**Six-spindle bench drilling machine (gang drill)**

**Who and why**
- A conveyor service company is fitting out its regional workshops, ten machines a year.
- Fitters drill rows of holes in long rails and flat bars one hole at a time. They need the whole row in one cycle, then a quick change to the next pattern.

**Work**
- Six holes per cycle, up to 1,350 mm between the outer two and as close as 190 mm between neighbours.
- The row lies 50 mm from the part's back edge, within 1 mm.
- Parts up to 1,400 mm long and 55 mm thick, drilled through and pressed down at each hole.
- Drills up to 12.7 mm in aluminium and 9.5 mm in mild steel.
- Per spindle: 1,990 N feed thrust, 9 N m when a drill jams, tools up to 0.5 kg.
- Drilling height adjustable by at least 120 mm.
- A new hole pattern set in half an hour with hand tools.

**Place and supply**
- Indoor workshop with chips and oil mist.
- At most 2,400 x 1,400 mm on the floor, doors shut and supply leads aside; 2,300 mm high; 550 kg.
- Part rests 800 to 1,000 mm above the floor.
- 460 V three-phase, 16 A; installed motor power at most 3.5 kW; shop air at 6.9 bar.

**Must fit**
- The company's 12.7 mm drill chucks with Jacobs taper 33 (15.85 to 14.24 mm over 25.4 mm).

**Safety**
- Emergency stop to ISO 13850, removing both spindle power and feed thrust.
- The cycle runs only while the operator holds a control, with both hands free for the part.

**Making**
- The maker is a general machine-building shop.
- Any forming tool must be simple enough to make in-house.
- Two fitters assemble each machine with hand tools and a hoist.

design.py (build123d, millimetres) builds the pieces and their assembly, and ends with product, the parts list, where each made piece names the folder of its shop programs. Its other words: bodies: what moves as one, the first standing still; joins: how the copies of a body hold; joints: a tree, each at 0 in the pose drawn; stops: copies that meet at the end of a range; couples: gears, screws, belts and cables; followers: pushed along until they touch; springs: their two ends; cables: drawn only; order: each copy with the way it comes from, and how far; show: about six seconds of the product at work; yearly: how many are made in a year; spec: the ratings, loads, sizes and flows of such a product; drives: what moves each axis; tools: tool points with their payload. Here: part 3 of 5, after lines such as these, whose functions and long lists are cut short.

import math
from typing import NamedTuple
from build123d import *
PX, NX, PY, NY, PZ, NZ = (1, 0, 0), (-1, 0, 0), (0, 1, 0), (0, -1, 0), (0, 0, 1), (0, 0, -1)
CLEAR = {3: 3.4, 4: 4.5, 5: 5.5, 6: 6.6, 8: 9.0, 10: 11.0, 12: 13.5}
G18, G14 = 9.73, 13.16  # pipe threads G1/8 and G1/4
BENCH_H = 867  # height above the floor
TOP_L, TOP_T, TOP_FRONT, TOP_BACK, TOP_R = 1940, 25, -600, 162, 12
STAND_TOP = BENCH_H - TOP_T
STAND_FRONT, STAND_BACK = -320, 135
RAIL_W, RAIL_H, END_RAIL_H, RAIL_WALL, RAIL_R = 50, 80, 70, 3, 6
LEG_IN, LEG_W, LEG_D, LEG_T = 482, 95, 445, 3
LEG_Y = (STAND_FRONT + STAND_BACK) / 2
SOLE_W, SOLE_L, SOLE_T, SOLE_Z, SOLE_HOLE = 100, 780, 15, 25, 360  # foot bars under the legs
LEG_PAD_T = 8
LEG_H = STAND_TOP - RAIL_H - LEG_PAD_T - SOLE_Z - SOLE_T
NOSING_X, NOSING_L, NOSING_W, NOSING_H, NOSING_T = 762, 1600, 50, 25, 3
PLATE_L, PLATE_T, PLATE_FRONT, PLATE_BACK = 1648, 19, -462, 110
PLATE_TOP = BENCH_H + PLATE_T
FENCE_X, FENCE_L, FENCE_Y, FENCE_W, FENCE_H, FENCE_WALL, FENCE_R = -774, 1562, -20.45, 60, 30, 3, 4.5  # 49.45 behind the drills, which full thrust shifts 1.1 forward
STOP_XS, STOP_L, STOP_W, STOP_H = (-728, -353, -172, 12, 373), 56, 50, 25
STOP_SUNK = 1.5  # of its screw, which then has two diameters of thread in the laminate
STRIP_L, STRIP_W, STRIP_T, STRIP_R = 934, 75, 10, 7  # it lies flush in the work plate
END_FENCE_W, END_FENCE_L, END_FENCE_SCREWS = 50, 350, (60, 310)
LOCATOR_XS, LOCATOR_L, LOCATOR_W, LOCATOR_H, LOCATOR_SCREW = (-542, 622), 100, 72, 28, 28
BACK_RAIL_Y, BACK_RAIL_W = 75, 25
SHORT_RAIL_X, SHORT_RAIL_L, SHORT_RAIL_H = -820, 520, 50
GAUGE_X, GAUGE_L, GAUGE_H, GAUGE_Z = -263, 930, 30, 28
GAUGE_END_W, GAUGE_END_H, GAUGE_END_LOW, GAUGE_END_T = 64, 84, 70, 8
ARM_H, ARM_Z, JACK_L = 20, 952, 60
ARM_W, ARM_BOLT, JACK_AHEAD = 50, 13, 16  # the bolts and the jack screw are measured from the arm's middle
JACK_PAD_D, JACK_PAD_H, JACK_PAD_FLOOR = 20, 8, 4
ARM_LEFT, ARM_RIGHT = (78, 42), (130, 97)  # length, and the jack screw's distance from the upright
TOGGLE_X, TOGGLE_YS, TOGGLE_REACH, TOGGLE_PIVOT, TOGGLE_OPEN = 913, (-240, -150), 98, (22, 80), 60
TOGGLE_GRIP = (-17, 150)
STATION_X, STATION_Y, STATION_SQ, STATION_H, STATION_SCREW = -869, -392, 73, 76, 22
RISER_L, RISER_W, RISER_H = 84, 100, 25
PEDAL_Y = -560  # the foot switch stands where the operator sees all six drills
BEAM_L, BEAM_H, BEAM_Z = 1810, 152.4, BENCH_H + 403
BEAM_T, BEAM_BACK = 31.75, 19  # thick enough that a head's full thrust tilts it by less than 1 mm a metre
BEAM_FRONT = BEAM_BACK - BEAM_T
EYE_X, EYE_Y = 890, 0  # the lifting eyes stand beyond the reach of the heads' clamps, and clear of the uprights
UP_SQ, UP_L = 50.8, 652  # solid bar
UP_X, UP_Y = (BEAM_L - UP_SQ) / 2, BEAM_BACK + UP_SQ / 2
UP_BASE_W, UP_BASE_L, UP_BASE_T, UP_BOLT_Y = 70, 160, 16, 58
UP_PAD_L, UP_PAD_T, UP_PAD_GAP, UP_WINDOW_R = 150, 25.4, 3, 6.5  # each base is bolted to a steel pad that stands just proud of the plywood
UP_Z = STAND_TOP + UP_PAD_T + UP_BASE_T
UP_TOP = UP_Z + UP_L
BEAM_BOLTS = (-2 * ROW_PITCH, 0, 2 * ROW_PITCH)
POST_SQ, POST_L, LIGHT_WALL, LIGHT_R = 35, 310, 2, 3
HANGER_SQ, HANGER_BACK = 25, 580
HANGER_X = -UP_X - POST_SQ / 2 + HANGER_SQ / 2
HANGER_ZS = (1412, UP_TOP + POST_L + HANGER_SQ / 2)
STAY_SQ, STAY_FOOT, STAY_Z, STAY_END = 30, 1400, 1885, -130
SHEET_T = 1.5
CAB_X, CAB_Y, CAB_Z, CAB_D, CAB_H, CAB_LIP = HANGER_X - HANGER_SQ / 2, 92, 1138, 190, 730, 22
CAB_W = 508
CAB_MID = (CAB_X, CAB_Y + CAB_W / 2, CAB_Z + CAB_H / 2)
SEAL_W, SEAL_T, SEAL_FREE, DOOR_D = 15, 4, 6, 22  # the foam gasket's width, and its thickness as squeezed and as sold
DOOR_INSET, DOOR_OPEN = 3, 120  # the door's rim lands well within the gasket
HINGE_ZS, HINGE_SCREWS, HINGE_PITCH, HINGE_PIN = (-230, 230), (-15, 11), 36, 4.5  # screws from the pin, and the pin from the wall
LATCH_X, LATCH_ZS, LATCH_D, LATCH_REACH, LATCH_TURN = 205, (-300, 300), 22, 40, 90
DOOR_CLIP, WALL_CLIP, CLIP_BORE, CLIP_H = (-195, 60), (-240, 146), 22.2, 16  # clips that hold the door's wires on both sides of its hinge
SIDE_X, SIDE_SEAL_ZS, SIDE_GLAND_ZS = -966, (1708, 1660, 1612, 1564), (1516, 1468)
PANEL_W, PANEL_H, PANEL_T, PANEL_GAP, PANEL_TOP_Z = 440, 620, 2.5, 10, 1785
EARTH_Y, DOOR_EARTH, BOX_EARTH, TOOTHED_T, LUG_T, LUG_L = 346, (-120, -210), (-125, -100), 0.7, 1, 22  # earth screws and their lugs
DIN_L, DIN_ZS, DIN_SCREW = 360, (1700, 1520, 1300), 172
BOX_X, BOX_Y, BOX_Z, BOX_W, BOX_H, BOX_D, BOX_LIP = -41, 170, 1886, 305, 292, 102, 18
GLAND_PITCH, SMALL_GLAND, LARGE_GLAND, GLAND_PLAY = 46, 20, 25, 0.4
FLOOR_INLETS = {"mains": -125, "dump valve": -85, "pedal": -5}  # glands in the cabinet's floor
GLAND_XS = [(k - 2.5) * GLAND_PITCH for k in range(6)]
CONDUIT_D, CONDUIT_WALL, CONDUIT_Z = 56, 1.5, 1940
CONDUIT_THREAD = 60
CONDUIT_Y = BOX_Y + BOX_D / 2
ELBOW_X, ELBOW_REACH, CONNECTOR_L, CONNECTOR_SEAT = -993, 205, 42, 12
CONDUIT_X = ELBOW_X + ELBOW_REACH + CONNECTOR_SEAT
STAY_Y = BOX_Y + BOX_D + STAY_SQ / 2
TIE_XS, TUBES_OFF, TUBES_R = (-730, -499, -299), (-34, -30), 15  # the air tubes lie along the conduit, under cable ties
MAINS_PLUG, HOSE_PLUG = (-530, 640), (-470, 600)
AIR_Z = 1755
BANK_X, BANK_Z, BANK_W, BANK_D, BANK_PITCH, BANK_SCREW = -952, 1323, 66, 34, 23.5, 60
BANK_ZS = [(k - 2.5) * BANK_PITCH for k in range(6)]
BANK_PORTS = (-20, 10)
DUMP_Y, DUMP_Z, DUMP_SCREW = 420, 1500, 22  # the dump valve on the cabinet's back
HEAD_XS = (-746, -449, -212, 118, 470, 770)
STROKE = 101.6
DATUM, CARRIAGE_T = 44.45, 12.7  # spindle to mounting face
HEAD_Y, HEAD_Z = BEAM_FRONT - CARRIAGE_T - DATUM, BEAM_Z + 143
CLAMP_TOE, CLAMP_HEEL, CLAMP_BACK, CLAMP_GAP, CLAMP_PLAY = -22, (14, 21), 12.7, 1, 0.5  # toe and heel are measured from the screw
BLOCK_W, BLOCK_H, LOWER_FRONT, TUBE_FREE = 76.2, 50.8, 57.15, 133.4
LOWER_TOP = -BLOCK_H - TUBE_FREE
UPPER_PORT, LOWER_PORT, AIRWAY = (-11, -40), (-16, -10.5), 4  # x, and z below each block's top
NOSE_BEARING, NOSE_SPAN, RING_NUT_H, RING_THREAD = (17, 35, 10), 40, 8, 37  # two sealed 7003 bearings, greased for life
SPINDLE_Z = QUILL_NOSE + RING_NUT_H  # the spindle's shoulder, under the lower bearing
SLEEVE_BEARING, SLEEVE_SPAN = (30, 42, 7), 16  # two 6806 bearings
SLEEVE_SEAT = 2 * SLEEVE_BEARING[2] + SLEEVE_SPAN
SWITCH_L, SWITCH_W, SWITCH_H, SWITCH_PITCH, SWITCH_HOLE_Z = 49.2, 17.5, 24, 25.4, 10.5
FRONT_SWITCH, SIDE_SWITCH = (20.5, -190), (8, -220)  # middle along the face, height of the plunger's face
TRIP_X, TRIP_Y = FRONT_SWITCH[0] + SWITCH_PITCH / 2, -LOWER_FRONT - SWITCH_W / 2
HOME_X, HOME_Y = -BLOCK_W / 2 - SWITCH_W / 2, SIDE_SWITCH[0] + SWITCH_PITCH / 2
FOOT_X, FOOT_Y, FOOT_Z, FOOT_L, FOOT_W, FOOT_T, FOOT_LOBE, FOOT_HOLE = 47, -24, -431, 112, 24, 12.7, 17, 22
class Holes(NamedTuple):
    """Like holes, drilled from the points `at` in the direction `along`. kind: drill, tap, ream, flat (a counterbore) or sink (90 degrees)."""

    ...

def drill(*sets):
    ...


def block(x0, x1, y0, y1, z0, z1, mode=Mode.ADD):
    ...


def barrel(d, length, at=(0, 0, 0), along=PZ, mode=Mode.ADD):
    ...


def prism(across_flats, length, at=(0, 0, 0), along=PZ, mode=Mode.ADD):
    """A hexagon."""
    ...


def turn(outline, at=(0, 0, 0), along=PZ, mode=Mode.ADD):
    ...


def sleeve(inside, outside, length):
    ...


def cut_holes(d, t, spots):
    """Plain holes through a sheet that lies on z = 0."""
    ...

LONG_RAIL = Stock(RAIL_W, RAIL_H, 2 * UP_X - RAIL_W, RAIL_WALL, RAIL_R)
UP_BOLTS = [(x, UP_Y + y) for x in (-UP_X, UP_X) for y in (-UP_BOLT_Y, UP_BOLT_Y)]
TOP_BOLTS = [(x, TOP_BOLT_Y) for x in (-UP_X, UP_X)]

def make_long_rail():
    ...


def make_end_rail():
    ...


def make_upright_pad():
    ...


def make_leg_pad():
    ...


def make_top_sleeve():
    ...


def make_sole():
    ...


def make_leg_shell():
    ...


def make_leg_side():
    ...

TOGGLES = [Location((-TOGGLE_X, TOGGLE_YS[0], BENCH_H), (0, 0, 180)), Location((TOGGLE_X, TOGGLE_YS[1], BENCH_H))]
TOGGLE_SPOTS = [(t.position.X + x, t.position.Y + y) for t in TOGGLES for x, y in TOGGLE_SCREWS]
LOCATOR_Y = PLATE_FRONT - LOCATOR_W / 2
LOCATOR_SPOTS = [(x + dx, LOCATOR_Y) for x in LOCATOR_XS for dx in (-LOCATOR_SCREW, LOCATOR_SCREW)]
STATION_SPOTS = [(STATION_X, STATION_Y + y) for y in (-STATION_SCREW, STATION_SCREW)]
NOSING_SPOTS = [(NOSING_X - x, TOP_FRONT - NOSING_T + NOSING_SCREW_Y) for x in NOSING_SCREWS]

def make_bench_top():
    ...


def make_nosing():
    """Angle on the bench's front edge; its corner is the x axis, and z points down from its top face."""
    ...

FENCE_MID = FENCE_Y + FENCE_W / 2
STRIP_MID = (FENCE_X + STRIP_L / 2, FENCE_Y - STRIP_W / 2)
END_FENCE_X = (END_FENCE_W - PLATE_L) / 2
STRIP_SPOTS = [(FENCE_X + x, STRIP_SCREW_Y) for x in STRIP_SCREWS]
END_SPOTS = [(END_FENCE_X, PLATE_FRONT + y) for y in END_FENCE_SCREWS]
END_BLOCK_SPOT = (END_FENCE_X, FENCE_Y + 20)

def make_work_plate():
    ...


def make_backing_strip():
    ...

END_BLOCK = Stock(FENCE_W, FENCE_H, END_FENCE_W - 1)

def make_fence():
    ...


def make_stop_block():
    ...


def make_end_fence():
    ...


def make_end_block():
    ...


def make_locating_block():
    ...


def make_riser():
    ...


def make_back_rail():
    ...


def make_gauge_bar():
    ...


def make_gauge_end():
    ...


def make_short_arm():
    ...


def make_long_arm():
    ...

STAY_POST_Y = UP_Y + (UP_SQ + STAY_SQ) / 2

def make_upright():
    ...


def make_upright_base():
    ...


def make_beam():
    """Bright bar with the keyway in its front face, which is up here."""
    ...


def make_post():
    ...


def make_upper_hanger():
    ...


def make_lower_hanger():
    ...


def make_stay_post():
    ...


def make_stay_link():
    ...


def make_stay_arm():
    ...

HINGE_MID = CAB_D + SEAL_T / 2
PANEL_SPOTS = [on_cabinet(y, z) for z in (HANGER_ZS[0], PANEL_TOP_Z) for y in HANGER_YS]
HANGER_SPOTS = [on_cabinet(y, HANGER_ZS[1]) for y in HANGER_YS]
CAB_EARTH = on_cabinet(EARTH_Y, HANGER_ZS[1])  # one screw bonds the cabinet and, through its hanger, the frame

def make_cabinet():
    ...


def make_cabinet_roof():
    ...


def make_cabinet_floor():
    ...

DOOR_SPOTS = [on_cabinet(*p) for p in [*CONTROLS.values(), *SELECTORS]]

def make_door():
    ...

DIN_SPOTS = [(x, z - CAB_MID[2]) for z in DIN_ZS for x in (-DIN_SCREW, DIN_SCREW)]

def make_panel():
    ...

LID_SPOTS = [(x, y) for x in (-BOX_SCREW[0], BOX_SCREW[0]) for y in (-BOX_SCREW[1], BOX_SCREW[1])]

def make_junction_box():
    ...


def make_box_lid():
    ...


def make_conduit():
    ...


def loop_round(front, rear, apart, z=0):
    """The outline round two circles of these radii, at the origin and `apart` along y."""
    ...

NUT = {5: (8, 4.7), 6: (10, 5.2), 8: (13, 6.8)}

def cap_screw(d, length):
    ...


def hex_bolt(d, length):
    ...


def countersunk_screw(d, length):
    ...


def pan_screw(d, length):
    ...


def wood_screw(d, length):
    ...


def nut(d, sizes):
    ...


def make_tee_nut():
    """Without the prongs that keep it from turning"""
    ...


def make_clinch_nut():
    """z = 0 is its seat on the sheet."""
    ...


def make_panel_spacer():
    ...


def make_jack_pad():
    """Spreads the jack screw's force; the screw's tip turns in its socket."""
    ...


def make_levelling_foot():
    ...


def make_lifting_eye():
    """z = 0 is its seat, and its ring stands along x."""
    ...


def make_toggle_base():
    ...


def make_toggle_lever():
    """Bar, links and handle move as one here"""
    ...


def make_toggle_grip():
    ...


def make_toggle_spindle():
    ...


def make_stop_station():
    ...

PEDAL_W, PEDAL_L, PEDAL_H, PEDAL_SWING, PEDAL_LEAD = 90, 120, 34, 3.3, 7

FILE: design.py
PEDAL_BASE_W, PEDAL_BASE_L, PEDAL_HOOD = 132, 170, 125
PEDAL_PIN, PEDAL_ENTRY = (0, PEDAL_L / 2 - 7, PEDAL_H - 8), (0, PEDAL_L / 2 + 8, 10)


def make_pedal_base():
    """The foot comes from -y, under a hood that keeps a stray step off the pedal."""
    _, y, z = PEDAL_PIN
    with BuildPart() as base:
        with BuildSketch():
            RectangleRounded(PEDAL_BASE_W, PEDAL_BASE_L, 6)
        extrude(amount=3)
        block(3.5 - PEDAL_W / 2, PEDAL_W / 2 - 3.5, 5 - PEDAL_L / 2, PEDAL_L / 2 - 3, 0, PEDAL_H - 11)
        block(8 - PEDAL_W / 2, PEDAL_W / 2 - 8, y - 3.5, y + 3.5, 0, PEDAL_H - 4.8)
        barrel(4, PEDAL_W - 1, (0.5 - PEDAL_W / 2, y, z), PX)
        barrel(PEDAL_LEAD + 5, 16, PEDAL_ENTRY, NY)
        barrel(PEDAL_LEAD, 10, PEDAL_ENTRY, NY, Mode.SUBTRACT)
        with BuildSketch(Plane.XZ):
            RectangleRounded(PEDAL_BASE_W, 2 * PEDAL_HOOD, 18)
            RectangleRounded(PEDAL_BASE_W - 6, 2 * PEDAL_HOOD - 6, 15, mode=Mode.SUBTRACT)
            Rectangle(PEDAL_BASE_W, PEDAL_HOOD, align=(Align.CENTER, Align.MAX), mode=Mode.SUBTRACT)
        extrude(amount=PEDAL_L / 2 + 12, both=True)
    return base.part


def make_pedal():
    _, y, z = PEDAL_PIN
    with BuildPart() as pedal:
        block(-PEDAL_W / 2, PEDAL_W / 2, -PEDAL_L / 2, PEDAL_L / 2, PEDAL_H - 15, PEDAL_H - 1)
        fillet(pedal.edges().filter_by(Axis.Z), 5)
        block(2.5 - PEDAL_W / 2, PEDAL_W / 2 - 2.5, 2.5 - PEDAL_L / 2, PEDAL_L / 2, PEDAL_H - 15, PEDAL_H - 4, Mode.SUBTRACT)
        with Locations((0, -PEDAL_L / 8, PEDAL_H - 1)), GridLocations(0, 10, 1, 7):  # ribs for the sole
            Box(PEDAL_W - 14, 2.5, 2)
        barrel(4.2, PEDAL_W, (-PEDAL_W / 2, y, z), PX, Mode.SUBTRACT)
    return pedal.part


# ---- Switchgear


def operator(outline, grip=None):
    """The head of a 22 mm panel control, with a turning grip if one is given."""
    with BuildPart() as head:
        turn([(0, -12), (22, -12), (22, 0), *outline])
        if grip:
            length, width, high = grip
            block(-width / 2, width / 2, -length / 2, length / 2, outline[-1][1], high)
    return head.part


def make_stop_button():
    return operator([(30, 0), (30, 11), (20, 11), (20, 21), (40, 23), (40, 33), (30, 39), (0, 40)])


def make_pilot_lamp():
    return operator([(29, 0), (29, 5), (21, 6), (20, 22), (16, 30), (9, 34), (0, 35)])


def make_push_button():
    return operator([(30, 0), (30, 9), (24, 10), (23, 13), (0, 13)])


def make_selector():
    return operator([(30, 0), (30, 9), (0, 9)], (26, 7, 22))


def make_isolator_handle():
    return operator([(46, 0), (46, 8), (36, 12), (0, 12)], (44, 12, 30))


def contact_block(w, h, deep):
    with BuildPart() as part:
        barrel(30, 12)
        block(-w / 2, w / 2, -h / 2, h / 2, 12, deep)
        barrel(22, 12, mode=Mode.SUBTRACT)
    return part.part


DIN_W, DIN_H = 35, 7.5  # EN 60715 top-hat rail


def make_din_rail():
    with BuildPart() as rail:
        with BuildSketch(Plane.YZ):
            Polygon((0, 0), (13.5, 0), (13.5, DIN_H - 1), (DIN_W / 2, DIN_H - 1), (DIN_W / 2, DIN_H), (12.5, DIN_H), (12.5, 1), (0, 1), align=None)
            mirror(about=Plane.YZ)
        extrude(amount=DIN_L / 2, both=True)
        drill(cut_holes(CLEAR[5], 1, [(-DIN_SCREW, 0), (DIN_SCREW, 0)]))
    return rail.part


def din_device(w, h, deep, poles):
    """A housing that clips over the rail, with a row of terminals above and below its face."""
    with BuildPart() as device:
        block(-w / 2, w / 2, -h / 2, h / 2, 0, 0.7 * deep)
        block(-w / 2, w / 2, -h / 2 + 16, h / 2 - 16, 0, deep)
        block(-w / 2, w / 2, -19, 19, -4, 0)
        with BuildSketch(Plane.YZ):  # the room between its two hooks
            Polygon((0, 0), (DIN_W / 2, 0), (DIN_W / 2, -1), (DIN_W / 2 - 0.6, -1), (DIN_W / 2 - 0.6, -1.5), (DIN_W / 2 + 0.6, -4), (0, -4), align=None)
            mirror(about=Plane.YZ)
        extrude(amount=w / 2, both=True, mode=Mode.SUBTRACT)
        with Locations((0, 0, 0.7 * deep)), GridLocations(w / poles, h - 16, poles, 2):
            Box(4, 6, 8, mode=Mode.SUBTRACT)
    return device.part


# Width, height, depth, poles
BREAKER, SUPPLY, RELAY, CONTACTOR = (54, 86, 70, 3), (60, 120, 105, 4), (45, 99, 110, 6), (45, 86, 92, 5)
STARTER, CONTROLLER, TERMINALS = (45, 168, 92, 3), (180, 90, 72, 18), (120, 56, 44, 12)
BREAKER_AT, SUPPLY_AT, RELAY_AT, CONTACTOR_AT, CONTROLLER_AT, TERMINALS_AT = (0, -130), (0, -60), (0, 5), (0, 70), (2, 70), (2, -90)
STARTERS_AT = [(1, 140 - 52 * k) for k in range(6)]


def make_door_seal():
    with BuildPart() as seal:
        with BuildSketch():
            RectangleRounded(CAB_W - 0.4, CAB_H - 0.4, 3)
            Rectangle(CAB_W - 0.4 - 2 * SEAL_W, CAB_H - 0.4 - 2 * SEAL_W, mode=Mode.SUBTRACT)
        extrude(amount=SEAL_FREE)
    return seal.part


def make_earth_lug():
    """The wire goes into its barrel from +y."""
    with BuildPart() as lug:
        barrel(12, LUG_T)
        block(-2.5, 2.5, 0, LUG_L - 8, 0, LUG_T)
        barrel(5.5, 10, (0, LUG_L, 2.75), NY)
        barrel(6.4, LUG_T, mode=Mode.SUBTRACT)
    return lug.part


HINGE_HOLES = [[(x, y) for y in (-HINGE_PITCH / 2, HINGE_PITCH / 2)] for x in HINGE_SCREWS]
LEAF_T, LEAF_W, KNUCKLE_D, KNUCKLE_L = 2, 56, 8, 20


def make_hinge_leaf():
    """The fixed half: z = 0 is the cabinet's wall, and the pin lies along y."""
    with BuildPart() as leaf:
        block(-22, 0, -LEAF_W / 2, LEAF_W / 2, 0, LEAF_T)
        barrel(KNUCKLE_D, LEAF_W, (0, -LEAF_W / 2, HINGE_PIN), PY)
        barrel(KNUCKLE_D + 0.6, KNUCKLE_L + 0.2, (0, -KNUCKLE_L / 2 - 0.1, HINGE_PIN), PY, Mode.SUBTRACT)
        barrel(4, LEAF_W, (0, -LEAF_W / 2, HINGE_PIN), PY)
        drill(cut_holes(CLEAR[4], LEAF_T, HINGE_HOLES[0]))
    return leaf.part


def make_door_leaf():
    """The moving half; a lug on its knuckle meets the fixed leaf when the door is open."""
    with BuildPart() as leaf:
        block(KNUCKLE_D / 2 + 0.6, 18, -LEAF_W / 2, LEAF_W / 2, -DOOR_INSET, LEAF_T)
        block(0, 18, -KNUCKLE_L / 2, KNUCKLE_L / 2, 0.6, LEAF_T + 1)
        barrel(KNUCKLE_D, KNUCKLE_L, (0, -KNUCKLE_L / 2, HINGE_PIN), PY)
        with Locations(Location((0, 0, HINGE_PIN), (0, DOOR_OPEN, 0))):
            block(-10, 0, -KNUCKLE_L / 2, KNUCKLE_L / 2, LEAF_T - HINGE_PIN, 1)
        barrel(4.06, LEAF_W, (0, -LEAF_W / 2, HINGE_PIN), PY, Mode.SUBTRACT)
        drill(Holes("drill", CLEAR[4], LEAF_T + DOOR_INSET, NZ, [(x, y, LEAF_T) for x, y in HINGE_HOLES[1]], True))
    return leaf.part


LATCH_L, LATCH_GRIP, CAM_W, CAM_T = 18, DOOR_D + SEAL_T + SHEET_T, 19, 4


def make_latch_housing():
    """z = 0 is the door's face. A quarter of a ring inside it limits the turn."""
    with BuildPart() as housing:
        turn([(12.1, -LATCH_L), (LATCH_D, -LATCH_L), (LATCH_D, 0), (28, 0), (28, 2), (24, 4), (12.1, 4)])
        with Locations((0, 0, -10.1)):
            Cylinder(9.3, 4.2, LATCH_TURN, align=(Align.MIN, Align.MIN, Align.MIN), mode=Mode.SUBTRACT)
            with PolarLocations(0, 2, 0, 2 * LATCH_TURN):
                block(0, 9.2, -1.5, 1.5, 0, 4.2, Mode.SUBTRACT)
    return housing.part


def make_latch_insert():
    """A screwdriver turns it; the cam sits on its square."""
    with BuildPart() as insert:
        barrel(12, LATCH_GRIP + 4, (0, 0, 4), NZ)
        block(0, 9, -1.5, 1.5, -10, -6)
        block(-4, 4, -4, 4, 0.3 - CAM_T - LATCH_GRIP, -LATCH_GRIP)
        block(-6, 6, -1, 1, 1, 4, Mode.SUBTRACT)
        barrel(6, 14, (0, 0, 0.3 - CAM_T - LATCH_GRIP), mode=Mode.SUBTRACT)
    return insert.part


def make_latch_cam():
    """Its ramps ride up behind the cabinet's lip and draw the door in; the flat between them holds the gasket squeezed."""
    ramp_w, ramp_h = 7, 3
    with BuildPart() as cam:
        barrel(CAM_W, CAM_T)
        block(0, CAM_W, -CAM_W / 2, CAM_W / 2, 0, CAM_T)
        with BuildSketch(Plane.YZ):
            Polygon((0, 0), (CAM_W / 2, 0), (CAM_W / 2, CAM_T - ramp_h), (CAM_W / 2 - ramp_w, CAM_T), (0, CAM_T), align=None)
            mirror(about=Plane.YZ)
        extrude(amount=LATCH_REACH)
        with BuildSketch(Plane.XZ):
            Polygon((LATCH_REACH, CAM_T - ramp_h), (LATCH_REACH, CAM_T), (LATCH_REACH - ramp_w, CAM_T), align=None)
        extrude(amount=CAM_W / 2, both=True, mode=Mode.SUBTRACT)
        block(-4.05, 4.05, -4.05, 4.05, 0, CAM_T, Mode.SUBTRACT)
    return cam.part


def make_loom_clip():
    """z = 0 is its sticky base; the wires run along y."""
    with BuildPart() as clip:
        block(-19, 19, -12.5, 12.5, 0, 2)
        block(-6, 6, -6, 6, 0, CLIP_H)
        barrel(CLIP_BORE + 3.2, 12, (0, -6, CLIP_H), PY)
        barrel(CLIP_BORE, 12, (0, -6, CLIP_H), PY, Mode.SUBTRACT)
    return clip.part


GLAND_H, GLAND_FLATS = 26, {SMALL_GLAND: 24, LARGE_GLAND: 29}
MAINS, MOTOR_CABLE, LEAD, SIGNAL, CORE = 13, 8, 6, 4, 2  # the cables' diameters
# The holes in the glands' rubber inserts: diameter, x and y
BOX_INSERT = [(MOTOR_CABLE, 3, 0), (SIGNAL, -4.5, 0)]
VALVE_INSERT = [(SIGNAL, 5.5 * math.cos(math.radians(60 * k)), 5.5 * math.sin(math.radians(60 * k))) for k in range(6)] + [(SIGNAL, 0, 0)]


def gland(size, holes):
    """Its cap squeezes an insert that has a hole for each cable, which grips and seals them."""
    flats = GLAND_FLATS[size]
    with BuildPart() as part:
        prism(flats, 5)
        prism(flats, 13, (0, 0, 8))
        turn([(0, -10), (size, -10), (size, 21), (flats - 1, 21), (flats - 5, GLAND_H), (0, GLAND_H)])
        barrel(size - 6, 20, (0, 0, -10), mode=Mode.SUBTRACT)
        for d, x, y in holes:
            barrel(d, GLAND_H, (x, y, 0), mode=Mode.SUBTRACT)
    return part.part


def make_blanking_plug():
    with BuildPart() as plug:
        turn([(0, -9), (20, -9), (20, 0), (28, 0), (28, 2), (0, 2)])
        prism(19, 5)
        barrel(9, 7)
    return plug.part


ELBOW_BACK, ELBOW_BODY, ELBOW_W, ELBOW_LOW, ELBOW_TOP = 48, 232, 80, 24, 116
ELBOW_AXIS = CONDUIT_Z - CAB_Z - CAB_H
ELBOW_MID = ELBOW_BODY / 2 - ELBOW_BACK


def elbow_body(wall):
    with BuildPart(mode=Mode.PRIVATE) as body:
        with BuildSketch(Plane.XY.offset(ELBOW_LOW + wall)):
            with Locations((ELBOW_MID, 0)):
                RectangleRounded(ELBOW_BODY - 2 * wall, ELBOW_W - 2 * wall, 30 - wall)
        extrude(amount=ELBOW_TOP - ELBOW_LOW - wall)
        fillet(body.edges().group_by(Axis.Z)[0], 22 - wall)
    return body.part


def make_conduit_elbow():
    """Cast LB body with a hub down into the cabinet and one toward the box."""
    with BuildPart() as elbow:
        add(elbow_body(0))
        barrel(70, 60)
        barrel(CONDUIT_THREAD, 10, along=NZ)
        barrel(70, 70, (ELBOW_REACH, 0, ELBOW_AXIS), NX)
        add(elbow_body(4), mode=Mode.SUBTRACT)
        barrel(52, 80, (0, 0, -10), mode=Mode.SUBTRACT)
        barrel(CONDUIT_THREAD, 70, (ELBOW_REACH, 0, ELBOW_AXIS), NX, Mode.SUBTRACT)
    return elbow.part


def make_elbow_cover():
    with BuildPart() as cover:
        with BuildSketch():
            RectangleRounded(ELBOW_BODY, ELBOW_W, 30)
        extrude(amount=3)
        for x in (-1, 1):
            barrel(9, 6, (x * (ELBOW_BODY / 2 - 9), 0, 0))
    return cover.part


CONNECTOR_SCREWS = (20, 34)


def make_conduit_connector():
    with BuildPart() as connector:
        turn([(52, -11), (CONDUIT_THREAD, -11), (CONDUIT_THREAD, 0), (68, 0), (68, 6), (62, 7), (62, CONNECTOR_L), (CONDUIT_D, CONNECTOR_L), (CONDUIT_D, CONNECTOR_SEAT), (52, CONNECTOR_SEAT)])
        for z in CONNECTOR_SCREWS:
            barrel(10, 4, (30, 0, z), PX)
            barrel(6, 10, (25, 0, z), PX, Mode.SUBTRACT)
    return connector.part


def make_cable_tie():
    """Round the conduit, which is on z here, and the air tubes beside it."""
    with BuildPart() as tie:
        with BuildSketch():
            for more, mode in ((1.5, Mode.ADD), (0, Mode.SUBTRACT)):
                add(loop_round(CONDUIT_D / 2 + more, TUBES_R + more, math.hypot(*TUBES_OFF)), mode=mode)
        extrude(amount=4.8)
        block(-4, 4, -CONDUIT_D / 2 - 6, -CONDUIT_D / 2 - 0.5, -1, 5.8)
    return tie.part


def make_mains_plug():
    with BuildPart() as plug:
        turn([(0, 0), (24, 0), (30, 25), (56, 45), (62, 45), (62, 100), (48, 100), (48, 135), (43, 135), (43, 100), (0, 100)])
        with Locations((0, 0, 100)), PolarLocations(13, 4):
            Cylinder(2.5, 30, align=(Align.CENTER, Align.CENTER, Align.MIN))
    return plug.part


def make_hose_plug():
    with BuildPart() as plug:
        turn([(13, 0), (18, 0), (18, 26), (12, 26), (12, 32), (9.5, 33), (9.5, 36), (12, 37), (12, 42), (10, 46), (7, 46), (7, 14), (13, 14)])
    return plug.part


# ---- Air set; in each unit the air runs along +x through z = 0

PORT_L = 9
TEE_L, TEE_DROP, LUBRICATOR_L, FILTER_L, RESET_L = 36, 22, 38, 42, 28


def air_ports(male, *female):
    """A G1/4 stub and G1/4 ports, each given as a point and the way out, with the passage through the stub."""
    at, way, length = male
    barrel(G14, length, at, way)
    barrel(7, length + 10, Vector(at) - Vector(way) * 10, way, Mode.SUBTRACT)
    for at, way in female:
        barrel(G14, PORT_L + 1, at, -Vector(way), Mode.SUBTRACT)


def make_air_tee():
    with BuildPart() as tee:
        block(0, TEE_L, -10, 10, -16, 10)
        air_ports(((0, 0, 0), NX, POST_SQ + PORT_L), ((TEE_L, 0, 0), PX), ((TEE_DROP - 4, 0, -16), NZ))
        barrel(8, TEE_L - 4, (4, 0, 0), PX, Mode.SUBTRACT)
        barrel(5, 16, (TEE_DROP - 4, 0, 0), NZ, Mode.SUBTRACT)
    return tee.part


BOWL_NECK = (24, 6)  # thread and its length


def make_lubricator():
    with BuildPart() as body:
        block(-LUBRICATOR_L, 0, -19, 19, -18, 20)
        fillet(body.edges().filter_by(Axis.Z), 4)
        turn([(0, 20), (16, 20), (16, 25), (11, 25), (11, 38), (6, 42), (0, 42)], (-LUBRICATOR_L / 2, 0, 0))  # sight dome
        for x, way in ((0, NX), (-LUBRICATOR_L, PX)):
            barrel(G14, PORT_L + 1, (x, 0, 0), way, Mode.SUBTRACT)
        barrel(7, LUBRICATOR_L, along=NX, mode=Mode.SUBTRACT)
        barrel(*BOWL_NECK, (-LUBRICATOR_L / 2, 0, -18), mode=Mode.SUBTRACT)
    return body.part


def bowl(d, deep, drain):
    with BuildPart() as part:
        turn([(d - 5, -3), (20, -1), (20, BOWL_NECK[1]), BOWL_NECK, (BOWL_NECK[0], 0), (d, 0), (d, 8 - deep), (d - 12, -deep), (9, -deep), (9, -deep - drain), (0, -deep - drain), (0, 3 - deep), (d - 14, 3 - deep), (d - 5, 9 - deep)])
    return part.part


def regulator_knob(at, way):
    turn([(0, 0), (30, 0), (30, 10), (22, 10), (22, 14), (25, 14), (23, 44), (0, 44)], at, way)


def make_filter_regulator():
    with BuildPart() as body:
        block(-FILTER_L, 0, -19, 19, -18, 18)
        fillet(body.edges().filter_by(Axis.Z), 6)
        regulator_knob((-FILTER_L / 2, 0, 18), PZ)
        with Locations((-FILTER_L / 2, 0, 19.5)), GridLocations(30, 26, 2, 2):  # the bonnet's screws
            Cylinder(3, 3)
        air_ports(((0, 0, 0), PX, PORT_L), ((-FILTER_L, 0, 0), NX))
        barrel(7, FILTER_L, along=NX, mode=Mode.SUBTRACT)
        barrel(*BOWL_NECK, (-FILTER_L / 2, 0, -18), mode=Mode.SUBTRACT)
        barrel(G18, 10, (-FILTER_L / 2, -19, 0), PY, Mode.SUBTRACT)
    return body.part


FEED_GAUGE_Z, FEED_OUT = -26, 40

def make_feed_regulator():
    """Sets the thrust of all heads; it hangs knob down from its inlet."""
    with BuildPart() as body:
        block(-16, 16, -16, 16, -46, -8)
        fillet(body.edges().filter_by(Axis.Z), 5)
        prism(17, 8, along=NZ)
        regulator_knob((0, 0, -46), NZ)
        barrel(13, FEED_OUT, (0, 0, FEED_GAUGE_Z), PX)
        air_ports(((0, 0, 0), PZ, PORT_L))
        barrel(8.2, 15, (FEED_OUT, 0, FEED_GAUGE_Z), NX, Mode.SUBTRACT)
        barrel(G18, 10, (0, -16, FEED_GAUGE_Z), PY, Mode.SUBTRACT)
    return body.part


GAUGE_FACE = 24


def make_gauge():
    with BuildPart() as gauge:
        turn([(0, -8), (G18, -8), (G18, 0), (14, 0), (14, 8), (41, 8), (41, GAUGE_FACE + 3), (34, GAUGE_FACE + 3), (34, GAUGE_FACE), (36, GAUGE_FACE), (36, GAUGE_FACE - 1), (0, GAUGE_FACE - 1)])
    return gauge.part


def make_gauge_dial():
    with BuildPart() as dial:
        barrel(36, 1, along=NZ)
        with PolarLocations(14.5, 11, -45, 297):
            Box(4, 0.8, 0.8, mode=Mode.SUBTRACT)
        barrel(4, 1.6)
        with PolarLocations(5, 1, 45):
            Box(18, 1.2, 1, align=(Align.CENTER, Align.CENTER, Align.MIN))
    return dial.part


COUPLER_L = 62


def make_air_coupler():
    with BuildPart() as coupler:
        turn([(7, -PORT_L), (G14, -PORT_L), (G14, 0), (14, 0), (14, 8), (20, 8), (20, 36), (15, 36), (15, 44), (18, 44), (18, COUPLER_L), (13, COUPLER_L), (13, 48), (7, 48)])
    return coupler.part


def make_reset_valve():
    with BuildPart() as valve:
        block(0, RESET_L, -13, 13, -11, 16)
        air_ports(((0, 0, 0), NX, PORT_L), ((RESET_L, 0, 0), PX))
        barrel(7, RESET_L, along=PX, mode=Mode.SUBTRACT)
    return valve.part


RESET_PLUG = (40, 0, 62)


def make_reset_coil():
    with BuildPart() as coil:
        block(-12, 12, -13, 13, 0, 50)
        block(12, 46, -14, 14, 18, 46)
        barrel(15, 20, (RESET_PLUG[0] - 2, 0, RESET_PLUG[2]), NZ)
    return coil.part


OUTLETS = [(x, y) for x in (50, 72, 94) for y in (-6, 6)]
DISTRIBUTOR_L = 112


def make_distributor():
    """Shares the air of the reset valve among the six feed controls."""
    with BuildPart() as body:
        barrel(14, DISTRIBUTOR_L, along=PX)
        block(40, 104, -12, 12, -12, 12)
        turn([(0, 12), (7, 12), (7, 24), (20, 24), (20, 29), (0, 29)], (58, 0, 0))  # needle valve
        air_ports(((0, 0, 0), NX, PORT_L))
        barrel(7, 42, along=PX, mode=Mode.SUBTRACT)
        barrel(14, 58, (42, 0, 0), PX, Mode.SUBTRACT)
        for x, y in OUTLETS:
            barrel(9, 10, (x, y, -12), NZ)
            barrel(4.2, 10, (x, y, -22), mode=Mode.SUBTRACT)
            barrel(2.5, 12, (x, y, -12), mode=Mode.SUBTRACT)
    return body.part


DUMP_IN, DUMP_OUT, DUMP_SOCKET = (-37, 20, 25), (-37, -20, 25), (11, -50, 36)


def make_dump_valve():
    """Without current, or with its knob turned and padlocked, it shuts the air off and vents the cylinders; it fills them again slowly. z = 0 is its back, and y is up."""
    with BuildPart() as valve:
        block(-25, 25, -35, 35, 0, 44)
        fillet(valve.edges().filter_by(Axis.Z), 4)
        block(-3, 21, 35, 80, 6, 38)  # solenoid
        block(-21, -5, 35, 62, 10, 34)  # pressure switch
        barrel(20, 40, (25, -15, 22), PX)  # silencer
        barrel(14, 15, DUMP_SOCKET, PY)
        barrel(30, 8, (0, 0, 44))
        block(-4, 4, -15, 15, 52, 68)
        barrel(7, 8, (-4, 0, 60), PX, Mode.SUBTRACT)  # for the padlock
        for port in (DUMP_IN, DUMP_OUT):
            barrel(14, 12, port, PX)
            barrel(8.2, 15, port, PX, Mode.SUBTRACT)
        for y in (-DUMP_SCREW, DUMP_SCREW):
            barrel(5, 12, (0, y, 0), mode=Mode.SUBTRACT)
    return valve.part


BANK_H = 6 * BANK_PITCH + 12
MUFFLER_XS, COIL_L = (-20, 14), 56


def make_valve_bank():
    """Six 5/2 valves on one base, which lies on z = 0; y is up."""
    with BuildPart() as bank:
        block(-BANK_W / 2, BANK_W / 2, -BANK_H / 2, BANK_H / 2, 0, BANK_D)
        for k in range(-3, 4):
            block(-BANK_W / 2, BANK_W / 2, k * BANK_PITCH - 0.6, k * BANK_PITCH + 0.6, 14, BANK_D, Mode.SUBTRACT)
        for x in BANK_PORTS:
            for y in BANK_ZS:
                barrel(G18, 9, (x, y, BANK_D), NZ, Mode.SUBTRACT)
        for x in MUFFLER_XS:
            barrel(G18, 9, (x, -BANK_H / 2, 9), PY, Mode.SUBTRACT)
        barrel(14, 12, (20, BANK_H / 2, 12), PY)
        barrel(8.2, 15, (20, BANK_H / 2 + 12, 12), NY, Mode.SUBTRACT)
        for y in (-BANK_SCREW, BANK_SCREW):
            barrel(5, 12, (0, y, 0), mode=Mode.SUBTRACT)
    return bank.part


def make_valve_coil():
    with BuildPart() as coil:
        block(-24, 0, -10.5, 10.5, 4, 30)
        block(-COIL_L + 8, -24, -9.5, 9.5, 6, 28)
        barrel(12, 8, (-COIL_L, 0, 17), PX)
        barrel(6, 3, (-12, 0, 30))
    return coil.part


def make_muffler():
    with BuildPart() as muffler:
        turn([(0, -6), (G18, -6), (G18, 0), (14, 0), (14, 16), (11, 18), (0, 18)])
    return muffler.part


# ---- Places


def at(point, z=PZ, x=None):
    """A piece's origin at the point, with its z, and its x if that matters, along the ways given."""
    return Plane(origin=point, z_dir=z, x_dir=x).location


def up(z):
    return Pos(0, 0, z)


def toward(degrees):
    """A way in the front view, counted from the right over the top."""
    return math.cos(math.radians(degrees)), 0, math.sin(math.radians(degrees))


ALL = range(len(HEAD_XS))
HEADS = [Pos(x, HEAD_Y, HEAD_Z) for x in HEAD_XS]
CABINET, BOX = at(CAB_MID, NX, NY), at((BOX_X, BOX_Y + BOX_D, BOX_Z), NY, PX)
BANK, AIR, ELBOW = at((BANK_X, CAB_Y, BANK_Z), NY, PX), Pos(-UP_X, UP_Y, AIR_Z), Pos(ELBOW_X, CONDUIT_Y, CAB_Z + CAB_H)
DOOR_FACE, PANEL_FACE = CAB_D + SEAL_T + DOOR_D, SHEET_T + PANEL_GAP + PANEL_T
BACK = DATUM + CARRIAGE_T  # the carriage's back, in the head
CLAMP_Y = BACK + BEAM_T + CLAMP_BACK
SIDES = (-1, 1)
LEG_X, LEG_Z = LEG_IN + LEG_W / 2, SOLE_Z + SOLE_T + LEG_H / 2
FOOT_RODS = [(x, FOOT_Y) for x in (-FOOT_X, FOOT_X)]
NOSE_BEARINGS = [up(SPINDLE_Z), up(SPINDLE_Z + NOSE_BEARING[2] + NOSE_SPAN)]
SLEEVE_BEARINGS = [up(-SLEEVE_SEAT), up(-SLEEVE_BEARING[2])]
DEPTH_STOP_Z = LOWER_TOP + STROKE
DEPTH_SWITCH, HOME_SWITCH = Pos(FRONT_SWITCH[0], TRIP_Y, FRONT_SWITCH[1]), at((HOME_X, *SIDE_SWITCH), NZ, PY)
SWITCH_PLATES = [
    at((FRONT_SWITCH[0], TRIP_Y - SWITCH_W / 2, FRONT_SWITCH[1] - SWITCH_HOLE_Z), NY, PX),
    at((HOME_X - SWITCH_W / 2, SIDE_SWITCH[0], SIDE_SWITCH[1] + SWITCH_HOLE_Z), NX, NY),
]
PORTS = [at((UPPER_PORT[0], -DATUM, UPPER_PORT[1]), NY, toward(150)), at((LOWER_PORT[0], -LOWER_FRONT, LOWER_TOP + LOWER_PORT[1]), NY, toward(128))]
VALVE_PORTS = [BANK * Pos(x, y, BANK_D) * Rot(0, 0, 55) for y in BANK_ZS[::-1] for x in BANK_PORTS]
BOX_GLANDS = [BOX * at((x, -BOX_H / 2, BOX_D / 2), NY, PX) for x in GLAND_XS]
STOP_GLAND, VALVE_GLAND = (at((SIDE_X, CAB_Y, z), NY, PX) for z in SIDE_GLAND_ZS)
MAINS_GLAND, DUMP_GLAND, PEDAL_GLAND = (at((CAB_X - CAB_D / 2, CAB_MID[1] - x, CAB_Z), NZ, PX) for x in FLOOR_INLETS.values())
DUMP, PEDAL = at((CAB_X, DUMP_Y, DUMP_Z), PX, PY), Pos(0, PEDAL_Y, 0)
PLUGS = [at((SIDE_X, CAB_Y, z), NY, PX) for z in SIDE_SEAL_ZS]
BEHIND = at((0, 0, -SHEET_T), NZ, PX)  # the far side of a sheet
DOOR_STOP, DOOR_ISOLATOR, DOOR_LAMP, DOOR_RESET, *DOOR_SELECTORS = (CABINET * Pos(x, y, DOOR_FACE) for x, y in DOOR_SPOTS)
EARTHS = [CABINET * Pos(*CAB_EARTH, SHEET_T) * Rot(0, 0, 180), CABINET * Pos(*DOOR_EARTH, DOOR_FACE) * Rot(0, 180, 0) * up(SHEET_T), BOX * Pos(*BOX_EARTH, SHEET_T)]
EARTH_HEADS = [EARTHS[0] * BEHIND * up(LIGHT_WALL + TOOTHED_T), *[e * BEHIND for e in EARTHS[1:]]]
LUGS = [e * up(TOOTHED_T + NUT[6][1]) for e in EARTHS]
HINGES = [CABINET * at((-CAB_W / 2, y, HINGE_MID), NX, PZ) for y in HINGE_ZS]
LATCHES = [CABINET * Pos(LATCH_X, y, DOOR_FACE) for y in LATCH_ZS]
CLIPS = [CABINET * Pos(*DOOR_CLIP, DOOR_FACE) * BEHIND, CABINET * at((SHEET_T - CAB_W / 2, *WALL_CLIP), PX, PZ)]
CONNECTORS = [ELBOW * at((ELBOW_REACH, 0, ELBOW_AXIS), PX, NY), at((BOX_X - BOX_W / 2, CONDUIT_Y, CONDUIT_Z), NX, PY)]
LUBRICATOR, TEE = AIR * Pos(-POST_SQ / 2, 0, 0), AIR * Pos(POST_SQ / 2, 0, 0)
FILTER, RESET, FEED_REGULATOR = LUBRICATOR * Pos(-LUBRICATOR_L, 0, 0), TEE * Pos(TEE_L, 0, 0), TEE * Pos(TEE_DROP - 4, 0, -16)
DISTRIBUTOR, COUPLER = RESET * Pos(RESET_L, 0, 0), FILTER * at((-FILTER_L, 0, 0), NX, PY)
GAUGES = [FILTER * at((-FILTER_L / 2, -19, 0), NY, PX), FEED_REGULATOR * at((0, -16, FEED_GAUGE_Z), NY, PX)]
STATION = Pos(STATION_X, STATION_Y, BENCH_H + RISER_H)
ARMS = [at((-UP_X + UP_SQ / 2, UP_Y, ARM_Z), PX, PY), at((UP_X - UP_SQ / 2, UP_Y, ARM_Z), NX, NY)]
JACKS = [Pos(x, UP_Y - JACK_AHEAD, 0) for x in (-UP_X + UP_SQ / 2 + ARM_LEFT[1], UP_X - UP_SQ / 2 - ARM_RIGHT[1])]
BEAM_SPOTS = [(x, BEAM_Z + z) for x in (-UP_X, UP_X) for z in BEAM_BOLTS]


def on_rail(rail, x):
    return CABINET * Pos(x, DIN_ZS[rail] - CAB_MID[2], PANEL_FACE + DIN_H)


def placed(piece, *places):
    return [place * piece for place in places]


def on_heads(piece, *places, heads=ALL):
    """Copies at these places in each head, head by head."""
    return [HEADS[h] * place * piece for h in heads for place in places or [Location()]]


if __name__ == "__main__":
    assembly = Compound(children=[
        *placed(make_long_rail(), *[at((-LONG_RAIL.length / 2, y, STAND_TOP - RAIL_H / 2), PX, PY) for y in (STAND_FRONT + RAIL_W / 2, STAND_BACK - RAIL_W / 2)]),  # Long rail
        *placed(make_end_rail(), *[at((s * UP_X, STAND_BACK, STAND_TOP - END_RAIL_H / 2), NY, PX) for s in SIDES]),  # End rail
        *placed(make_upright_pad(), *[at((s * UP_X, UP_Y + UP_PAD_L / 2, STAND_TOP + UP_PAD_T / 2), NY, PX) for s in SIDES]),  # Upright pad
        *placed(make_leg_pad(), *[at((s * LEG_X - LEG_W / 2, LEG_Y + t * (LEG_D - RAIL_W) / 2, STAND_TOP - RAIL_H - LEG_PAD_T / 2), PX, PY) for s in SIDES for t in SIDES]),  # Leg pad
        *placed(make_leg_shell(), *[at((s * LEG_IN, LEG_Y, LEG_Z), (s, 0, 0), (0, s, 0)) for s in SIDES]),  # Leg shell
        *placed(make_leg_side(), *[at((s * (LEG_IN + LEG_W - LEG_T), LEG_Y, LEG_Z), (s, 0, 0), (0, s, 0)) for s in SIDES]),  # Leg side
        *placed(make_sole(), *[at((s * LEG_X, LEG_Y + SOLE_L / 2, SOLE_Z + SOLE_T / 2), NY, PX) for s in SIDES]),  # Sole
        *placed(make_levelling_foot(), *[Pos(s * LEG_X, LEG_Y + t * SOLE_HOLE, 0) for s in SIDES for t in SIDES]),  # Levelling foot
        up(STAND_TOP) * make_bench_top(),  # Bench top-1
        *placed(countersunk_screw(8, 110), *[Pos(x, y, BENCH_H) for x, y in TOP_BOLTS]),  # Top bolt
        *placed(make_top_sleeve(), *[Pos(x, y, STAND_TOP - END_RAIL_H) for x, y in TOP_BOLTS]),  # Top sleeve
        *placed(nut(8, NUT[8]), *[at((x, y, STAND_TOP - END_RAIL_H), NZ) for x, y in TOP_BOLTS]),  # Top nut
        at((NOSING_X, TOP_FRONT - NOSING_T, BENCH_H + NOSING_T), NZ, NX) * make_nosing(),  # Nosing-1
        *placed(wood_screw(4, 20), *[Pos(x, y, BENCH_H + NOSING_T) for x, y in NOSING_SPOTS]),  # Nosing screw
        up(BENCH_H) * make_work_plate(),  # Work plate-1
        Pos(*STRIP_MID, PLATE_TOP - STRIP_T) * make_backing_strip(),  # Backing strip-1
        *placed(countersunk_screw(4, 16), *[Pos(x, y, PLATE_TOP) for x, y in STRIP_SPOTS]),  # Strip screw
        at((FENCE_X, FENCE_MID, PLATE_TOP + FENCE_H / 2), PX, PY) * make_fence(),  # Fence-1
        *placed(make_stop_block(), *[at((x - STOP_L / 2, FENCE_MID, PLATE_TOP + FENCE_H + STOP_H / 2), PX, PY) for x in STOP_XS]),  # Stop block
        *placed(countersunk_screw(8, 70), *[Pos(x, FENCE_MID, PLATE_TOP + FENCE_H + STOP_H - STOP_SUNK) for x in STOP_XS]),  # Fence screw
        Pos(END_FENCE_X, PLATE_FRONT + END_FENCE_L / 2, PLATE_TOP) * make_end_fence(),  # End fence-1
        *placed(countersunk_screw(6, 35), *[Pos(x, y, PLATE_TOP + PLATE_T) for x, y in END_SPOTS]),  # End fence screw
        at((END_FENCE_X - END_BLOCK.length / 2, FENCE_MID, PLATE_TOP + FENCE_H / 2), PX, PY) * make_end_block(),  # End block-1
        Pos(*END_BLOCK_SPOT, PLATE_TOP + FENCE_H) * countersunk_screw(6, 45),  # End block screw-1
        *placed(make_locating_block(), *[at((x - LOCATOR_L / 2, LOCATOR_Y, BENCH_H + LOCATOR_H / 2), PX, PY) for x in LOCATOR_XS]),  # Locating block
        *placed(wood_screw(5, 45), *[at((x, y, STAND_TOP), NZ) for x, y in LOCATOR_SPOTS]),  # Locating screw
        at((SHORT_RAIL_X, BACK_RAIL_Y, PLATE_TOP + SHORT_RAIL_H / 2), PX, PY) * make_back_rail(),  # Back rail-1
        at((GAUGE_X, BACK_RAIL_Y, PLATE_TOP + GAUGE_Z + GAUGE_H / 2), PX, PY) * make_gauge_bar(),  # Gauge bar-1
        *placed(make_gauge_end(), *[at((x, BACK_RAIL_Y, PLATE_TOP), PX, PY) for x in (GAUGE_X - GAUGE_END_T, GAUGE_X + GAUGE_L)]),  # Gauge end
        *placed(make_toggle_base(), *TOGGLES),  # Toggle base
        *placed(make_toggle_lever(), *TOGGLES),  # Toggle lever
        *placed(make_toggle_grip(), *[t * Pos(TOGGLE_GRIP[0], 0, TOGGLE_GRIP[1]) for t in TOGGLES]),  # Toggle grip
        *placed(make_toggle_spindle(), *[t * Pos(-TOGGLE_REACH, 0, z) for t, z in zip(TOGGLES, (2 * PLATE_T, PLATE_T))]),  # Toggle spindle
        *placed(make_tee_nut(), *[Pos(x, y, STAND_TOP) for x, y in TOGGLE_SPOTS]),  # Tee nut
        *placed(cap_screw(6, 25), *[Pos(x, y, BENCH_H + 3) for x, y in TOGGLE_SPOTS]),  # Toggle screw
        at((STATION_X, STATION_Y + RISER_W / 2, BENCH_H + RISER_H / 2), NY, PX) * make_riser(),  # Riser-1
        STATION * make_stop_station(),  # Stop station-1
        *placed(pan_screw(5, 60), *[at((x, y, STAND_TOP), NZ) for x, y in STATION_SPOTS]),  # Station screw
        *placed(make_stop_button(), DOOR_STOP, STATION * up(STATION_H)),  # Stop button
        PEDAL * make_pedal_base(),  # Foot switch base-1
        PEDAL * make_pedal(),  # Foot switch pedal-1
        *placed(make_upright(), *[Pos(s * UP_X, UP_Y, UP_Z) for s in SIDES]),  # Upright
        *placed(make_upright_base(), *[at((s * UP_X, UP_Y + UP_BASE_L / 2, UP_Z - UP_BASE_T / 2), NY, PX) for s in SIDES]),  # Upright base
        *placed(hex_bolt(12, 40), *[Pos(x, y, UP_Z) for x, y in UP_BOLTS]),  # Upright bolt
        ARMS[0] * make_short_arm(),  # Short arm-1
        ARMS[1] * make_long_arm(),  # Long arm-1
        *placed(hex_bolt(10, 70), *[a * at((x, 0, -UP_SQ), NZ) for a in ARMS for x in (-ARM_BOLT, ARM_BOLT)]),  # Arm bolt
        *placed(make_jack_pad(), *[j * up(PLATE_TOP + FENCE_H) for j in JACKS]),  # Jack pad
        *placed(hex_bolt(8, JACK_L), *[j * up(PLATE_TOP + FENCE_H + JACK_PAD_FLOOR + JACK_L) for j in JACKS]),  # Jack screw
        *placed(nut(8, NUT[8]), *[j * at((0, 0, ARM_Z - ARM_H / 2), NZ) for j in JACKS]),  # Jack nut
        at((0, BEAM_BACK, BEAM_Z), NY, PX) * make_beam(),  # Beam-1
        *placed(hex_bolt(10, 55), *[at((x, BEAM_FRONT - 2, z), NY, PX) for x, z in BEAM_SPOTS]),  # Beam bolt
        *placed(sleeve(10.5, 20, 2), *[at((x, BEAM_FRONT, z), NY) for x, z in BEAM_SPOTS]),  # Beam washer
        *placed(make_lifting_eye(), *[Pos(s * EYE_X, EYE_Y, BEAM_Z + BEAM_H / 2) for s in SIDES]),  # Lifting eye
        Pos(-UP_X, UP_Y, UP_TOP) * make_post(),  # Post-1
        at((HANGER_X, HANGER_BACK, HANGER_ZS[0]), NY, PX) * make_lower_hanger(),  # Lower hanger-1
        at((HANGER_X, HANGER_BACK, HANGER_ZS[1]), NY, PX) * make_upper_hanger(),  # Upper hanger-1
        Pos(UP_X, STAY_POST_Y, STAY_FOOT) * make_stay_post(),  # Stay post-1
        at((UP_X, STAY_POST_Y, STAY_Z), PY, PZ) * make_stay_link(),  # Stay link-1
        at((STAY_END, STAY_Y, STAY_Z), PX, PY) * make_stay_arm(),  # Stay arm-1
        CABINET * make_cabinet(),  # Cabinet-1
        at((CAB_X - CAB_D / 2, CAB_MID[1], CAB_Z + CAB_H), NZ, PY) * make_cabinet_roof(),  # Cabinet roof-1
        at((CAB_X - CAB_D / 2, CAB_MID[1], CAB_Z), PZ, NY) * make_cabinet_floor(),  # Cabinet floor-1
        CABINET * up(CAB_D) * make_door_seal(),  # Door seal-1
        CABINET * at((0, 0, DOOR_FACE), NZ, NX) * make_door(),  # Door-1
        *placed(make_hinge_leaf(), *HINGES),  # Hinge leaf
        *placed(make_door_leaf(), *HINGES),  # Door leaf
        *placed(pan_screw(4, 8), *[h * Pos(x, y, LEAF_T) for h in HINGES for x, y in HINGE_HOLES[0]]),  # Hinge screw
        *placed(pan_screw(4, 10), *[h * Pos(x, y, LEAF_T) for h in HINGES for x, y in HINGE_HOLES[1]]),  # Door screw
        *placed(make_clinch_nut(), *[h * Pos(x, y, z) * BEHIND for holes, z in zip(HINGE_HOLES, (0, -DOOR_INSET)) for h in HINGES for x, y in holes]),  # Hinge nut
        *placed(make_latch_housing(), *LATCHES),  # Latch housing
        *placed(make_latch_insert(), *LATCHES),  # Latch insert
        *placed(make_latch_cam(), *[p * up(-LATCH_GRIP - CAM_T) for p in LATCHES]),  # Latch cam
        *placed(hex_bolt(6, 12), *[p * at((0, 0, -LATCH_GRIP - CAM_T), NZ) for p in LATCHES]),  # Latch screw
        *placed(nut(LATCH_D, (27, 5)), *[p * BEHIND for p in LATCHES]),  # Latch nut
        *placed(make_loom_clip(), *CLIPS),  # Loom clip
        *placed(hex_bolt(6, 20), *EARTH_HEADS),  # Earth screw
        *placed(sleeve(6.4, 11, TOOTHED_T), *EARTHS, EARTH_HEADS[0] * up(-TOOTHED_T)),  # Earth washer
        *placed(make_earth_lug(), *LUGS),  # Earth lug
        *placed(nut(6, NUT[6]), *[e * up(TOOTHED_T) for e in EARTHS], *[p * up(LUG_T) for p in LUGS]),  # Earth nut
        CABINET * up(PANEL_FACE - PANEL_T) * make_panel(),  # Panel-1
        *placed(make_panel_spacer(), *[CABINET * Pos(x, y, SHEET_T) for x, y in PANEL_SPOTS]),  # Panel spacer
        *placed(cap_screw(6, 25), *[CABINET * Pos(x, y, PANEL_FACE) for x, y in PANEL_SPOTS]),  # Panel screw
        *placed(cap_screw(6, 12), *[CABINET * Pos(x, y, SHEET_T) for x, y in HANGER_SPOTS]),  # Hanger screw
        *placed(nut(6, NUT[6]), *[CABINET * at((x, y, -z), NZ) for z, spots in ((LIGHT_WALL, HANGER_SPOTS + PANEL_SPOTS[:2]), (0, PANEL_SPOTS[2:])) for x, y in spots]),  # Cabinet nut
        *placed(make_din_rail(), *[on_rail(k, 0) * up(-DIN_H) for k in range(3)]),  # Mounting rail
        *placed(pan_screw(5, 10), *[CABINET * Pos(x, y, PANEL_FACE + 1) for x, y in DIN_SPOTS]),  # Rail screw
        *placed(nut(5, NUT[5]), *[CABINET * at((x, y, PANEL_FACE - PANEL_T), NZ) for x, y in DIN_SPOTS]),  # Rail nut
        on_rail(*BREAKER_AT) * din_device(*BREAKER),  # Breaker-1
        on_rail(*SUPPLY_AT) * din_device(*SUPPLY),  # Power supply-1
        on_rail(*RELAY_AT) * din_device(*RELAY),  # Safety relay-1
        on_rail(*CONTACTOR_AT) * din_device(*CONTACTOR),  # Line contactor-1
        on_rail(*CONTROLLER_AT) * din_device(*CONTROLLER),  # Controller-1
        on_rail(*TERMINALS_AT) * din_device(*TERMINALS),  # Terminals-1
        *placed(din_device(*STARTER), *[on_rail(*p) for p in STARTERS_AT]),  # Motor starter
        DOOR_RESET * make_push_button(),  # Reset button-1
        DOOR_ISOLATOR * make_isolator_handle(),  # Isolator handle-1
        DOOR_LAMP * make_pilot_lamp(),  # Pilot lamp-1
        *placed(make_selector(), *DOOR_SELECTORS),  # Head selector
        *placed(contact_block(30, 40, 45), *[p * BEHIND for p in (DOOR_STOP, DOOR_RESET, *DOOR_SELECTORS)]),  # Contact block
        DOOR_LAMP * BEHIND * contact_block(22, 36, 45),  # Lamp block-1
        DOOR_ISOLATOR * BEHIND * contact_block(54, 70, 66),  # Isolator-1
        *placed(gland(LARGE_GLAND, BOX_INSERT), *BOX_GLANDS),  # Box gland
        VALVE_GLAND * gland(LARGE_GLAND, VALVE_INSERT),  # Valve gland-1
        MAINS_GLAND * gland(LARGE_GLAND, [(MAINS, 0, 0)]),  # Mains gland-1
        *placed(gland(SMALL_GLAND, [(LEAD, 0, 0)]), STOP_GLAND, DUMP_GLAND),  # Lead gland
        PEDAL_GLAND * gland(SMALL_GLAND, [(PEDAL_LEAD, 0, 0)]),  # Pedal gland-1
        *placed(make_blanking_plug(), *PLUGS),  # Blanking plug
        *placed(nut(LARGE_GLAND, (30, 4)), *[p * BEHIND for p in (*BOX_GLANDS, VALVE_GLAND, MAINS_GLAND)]),  # Large gland nut
        *placed(nut(SMALL_GLAND, (24, 4)), *[p * BEHIND for p in (*PLUGS, STOP_GLAND, DUMP_GLAND, PEDAL_GLAND)]),  # Gland nut
        ELBOW * make_conduit_elbow(),  # Conduit elbow-1
        ELBOW * Pos(ELBOW_MID, 0, ELBOW_TOP) * make_elbow_cover(),  # Elbow cover-1
        *placed(make_conduit_connector(), *CONNECTORS),  # Conduit connector
        *placed(hex_bolt(6, 10), *[c * at((CONDUIT_D / 2 + 10, 0, z), PX) for c in CONNECTORS for z in CONNECTOR_SCREWS]),  # Connector screw
        *placed(nut(CONDUIT_THREAD, (68, 5)), ELBOW * BEHIND, CONNECTORS[1] * BEHIND),  # Conduit nut
        at((CONDUIT_X, CONDUIT_Y, CONDUIT_Z), PX) * make_conduit(),  # Conduit-1
        *placed(make_cable_tie(), *[at((x, CONDUIT_Y, CONDUIT_Z), PX, (0, TUBES_OFF[1], -TUBES_OFF[0])) for x in TIE_XS]),  # Cable tie
        at((*MAINS_PLUG, 31), PY) * make_mains_plug(),  # Mains plug-1
        at((*HOSE_PLUG, 9), PY) * make_hose_plug(),  # Hose plug-1
        BOX * make_junction_box(),  # Junction box-1
        BOX * up(BOX_D) * make_box_lid(),  # Box lid-1
        *placed(pan_screw(4.2, 9.5), *[BOX * Pos(x, y, BOX_D + SHEET_T) for x, y in LID_SPOTS]),  # Lid screw
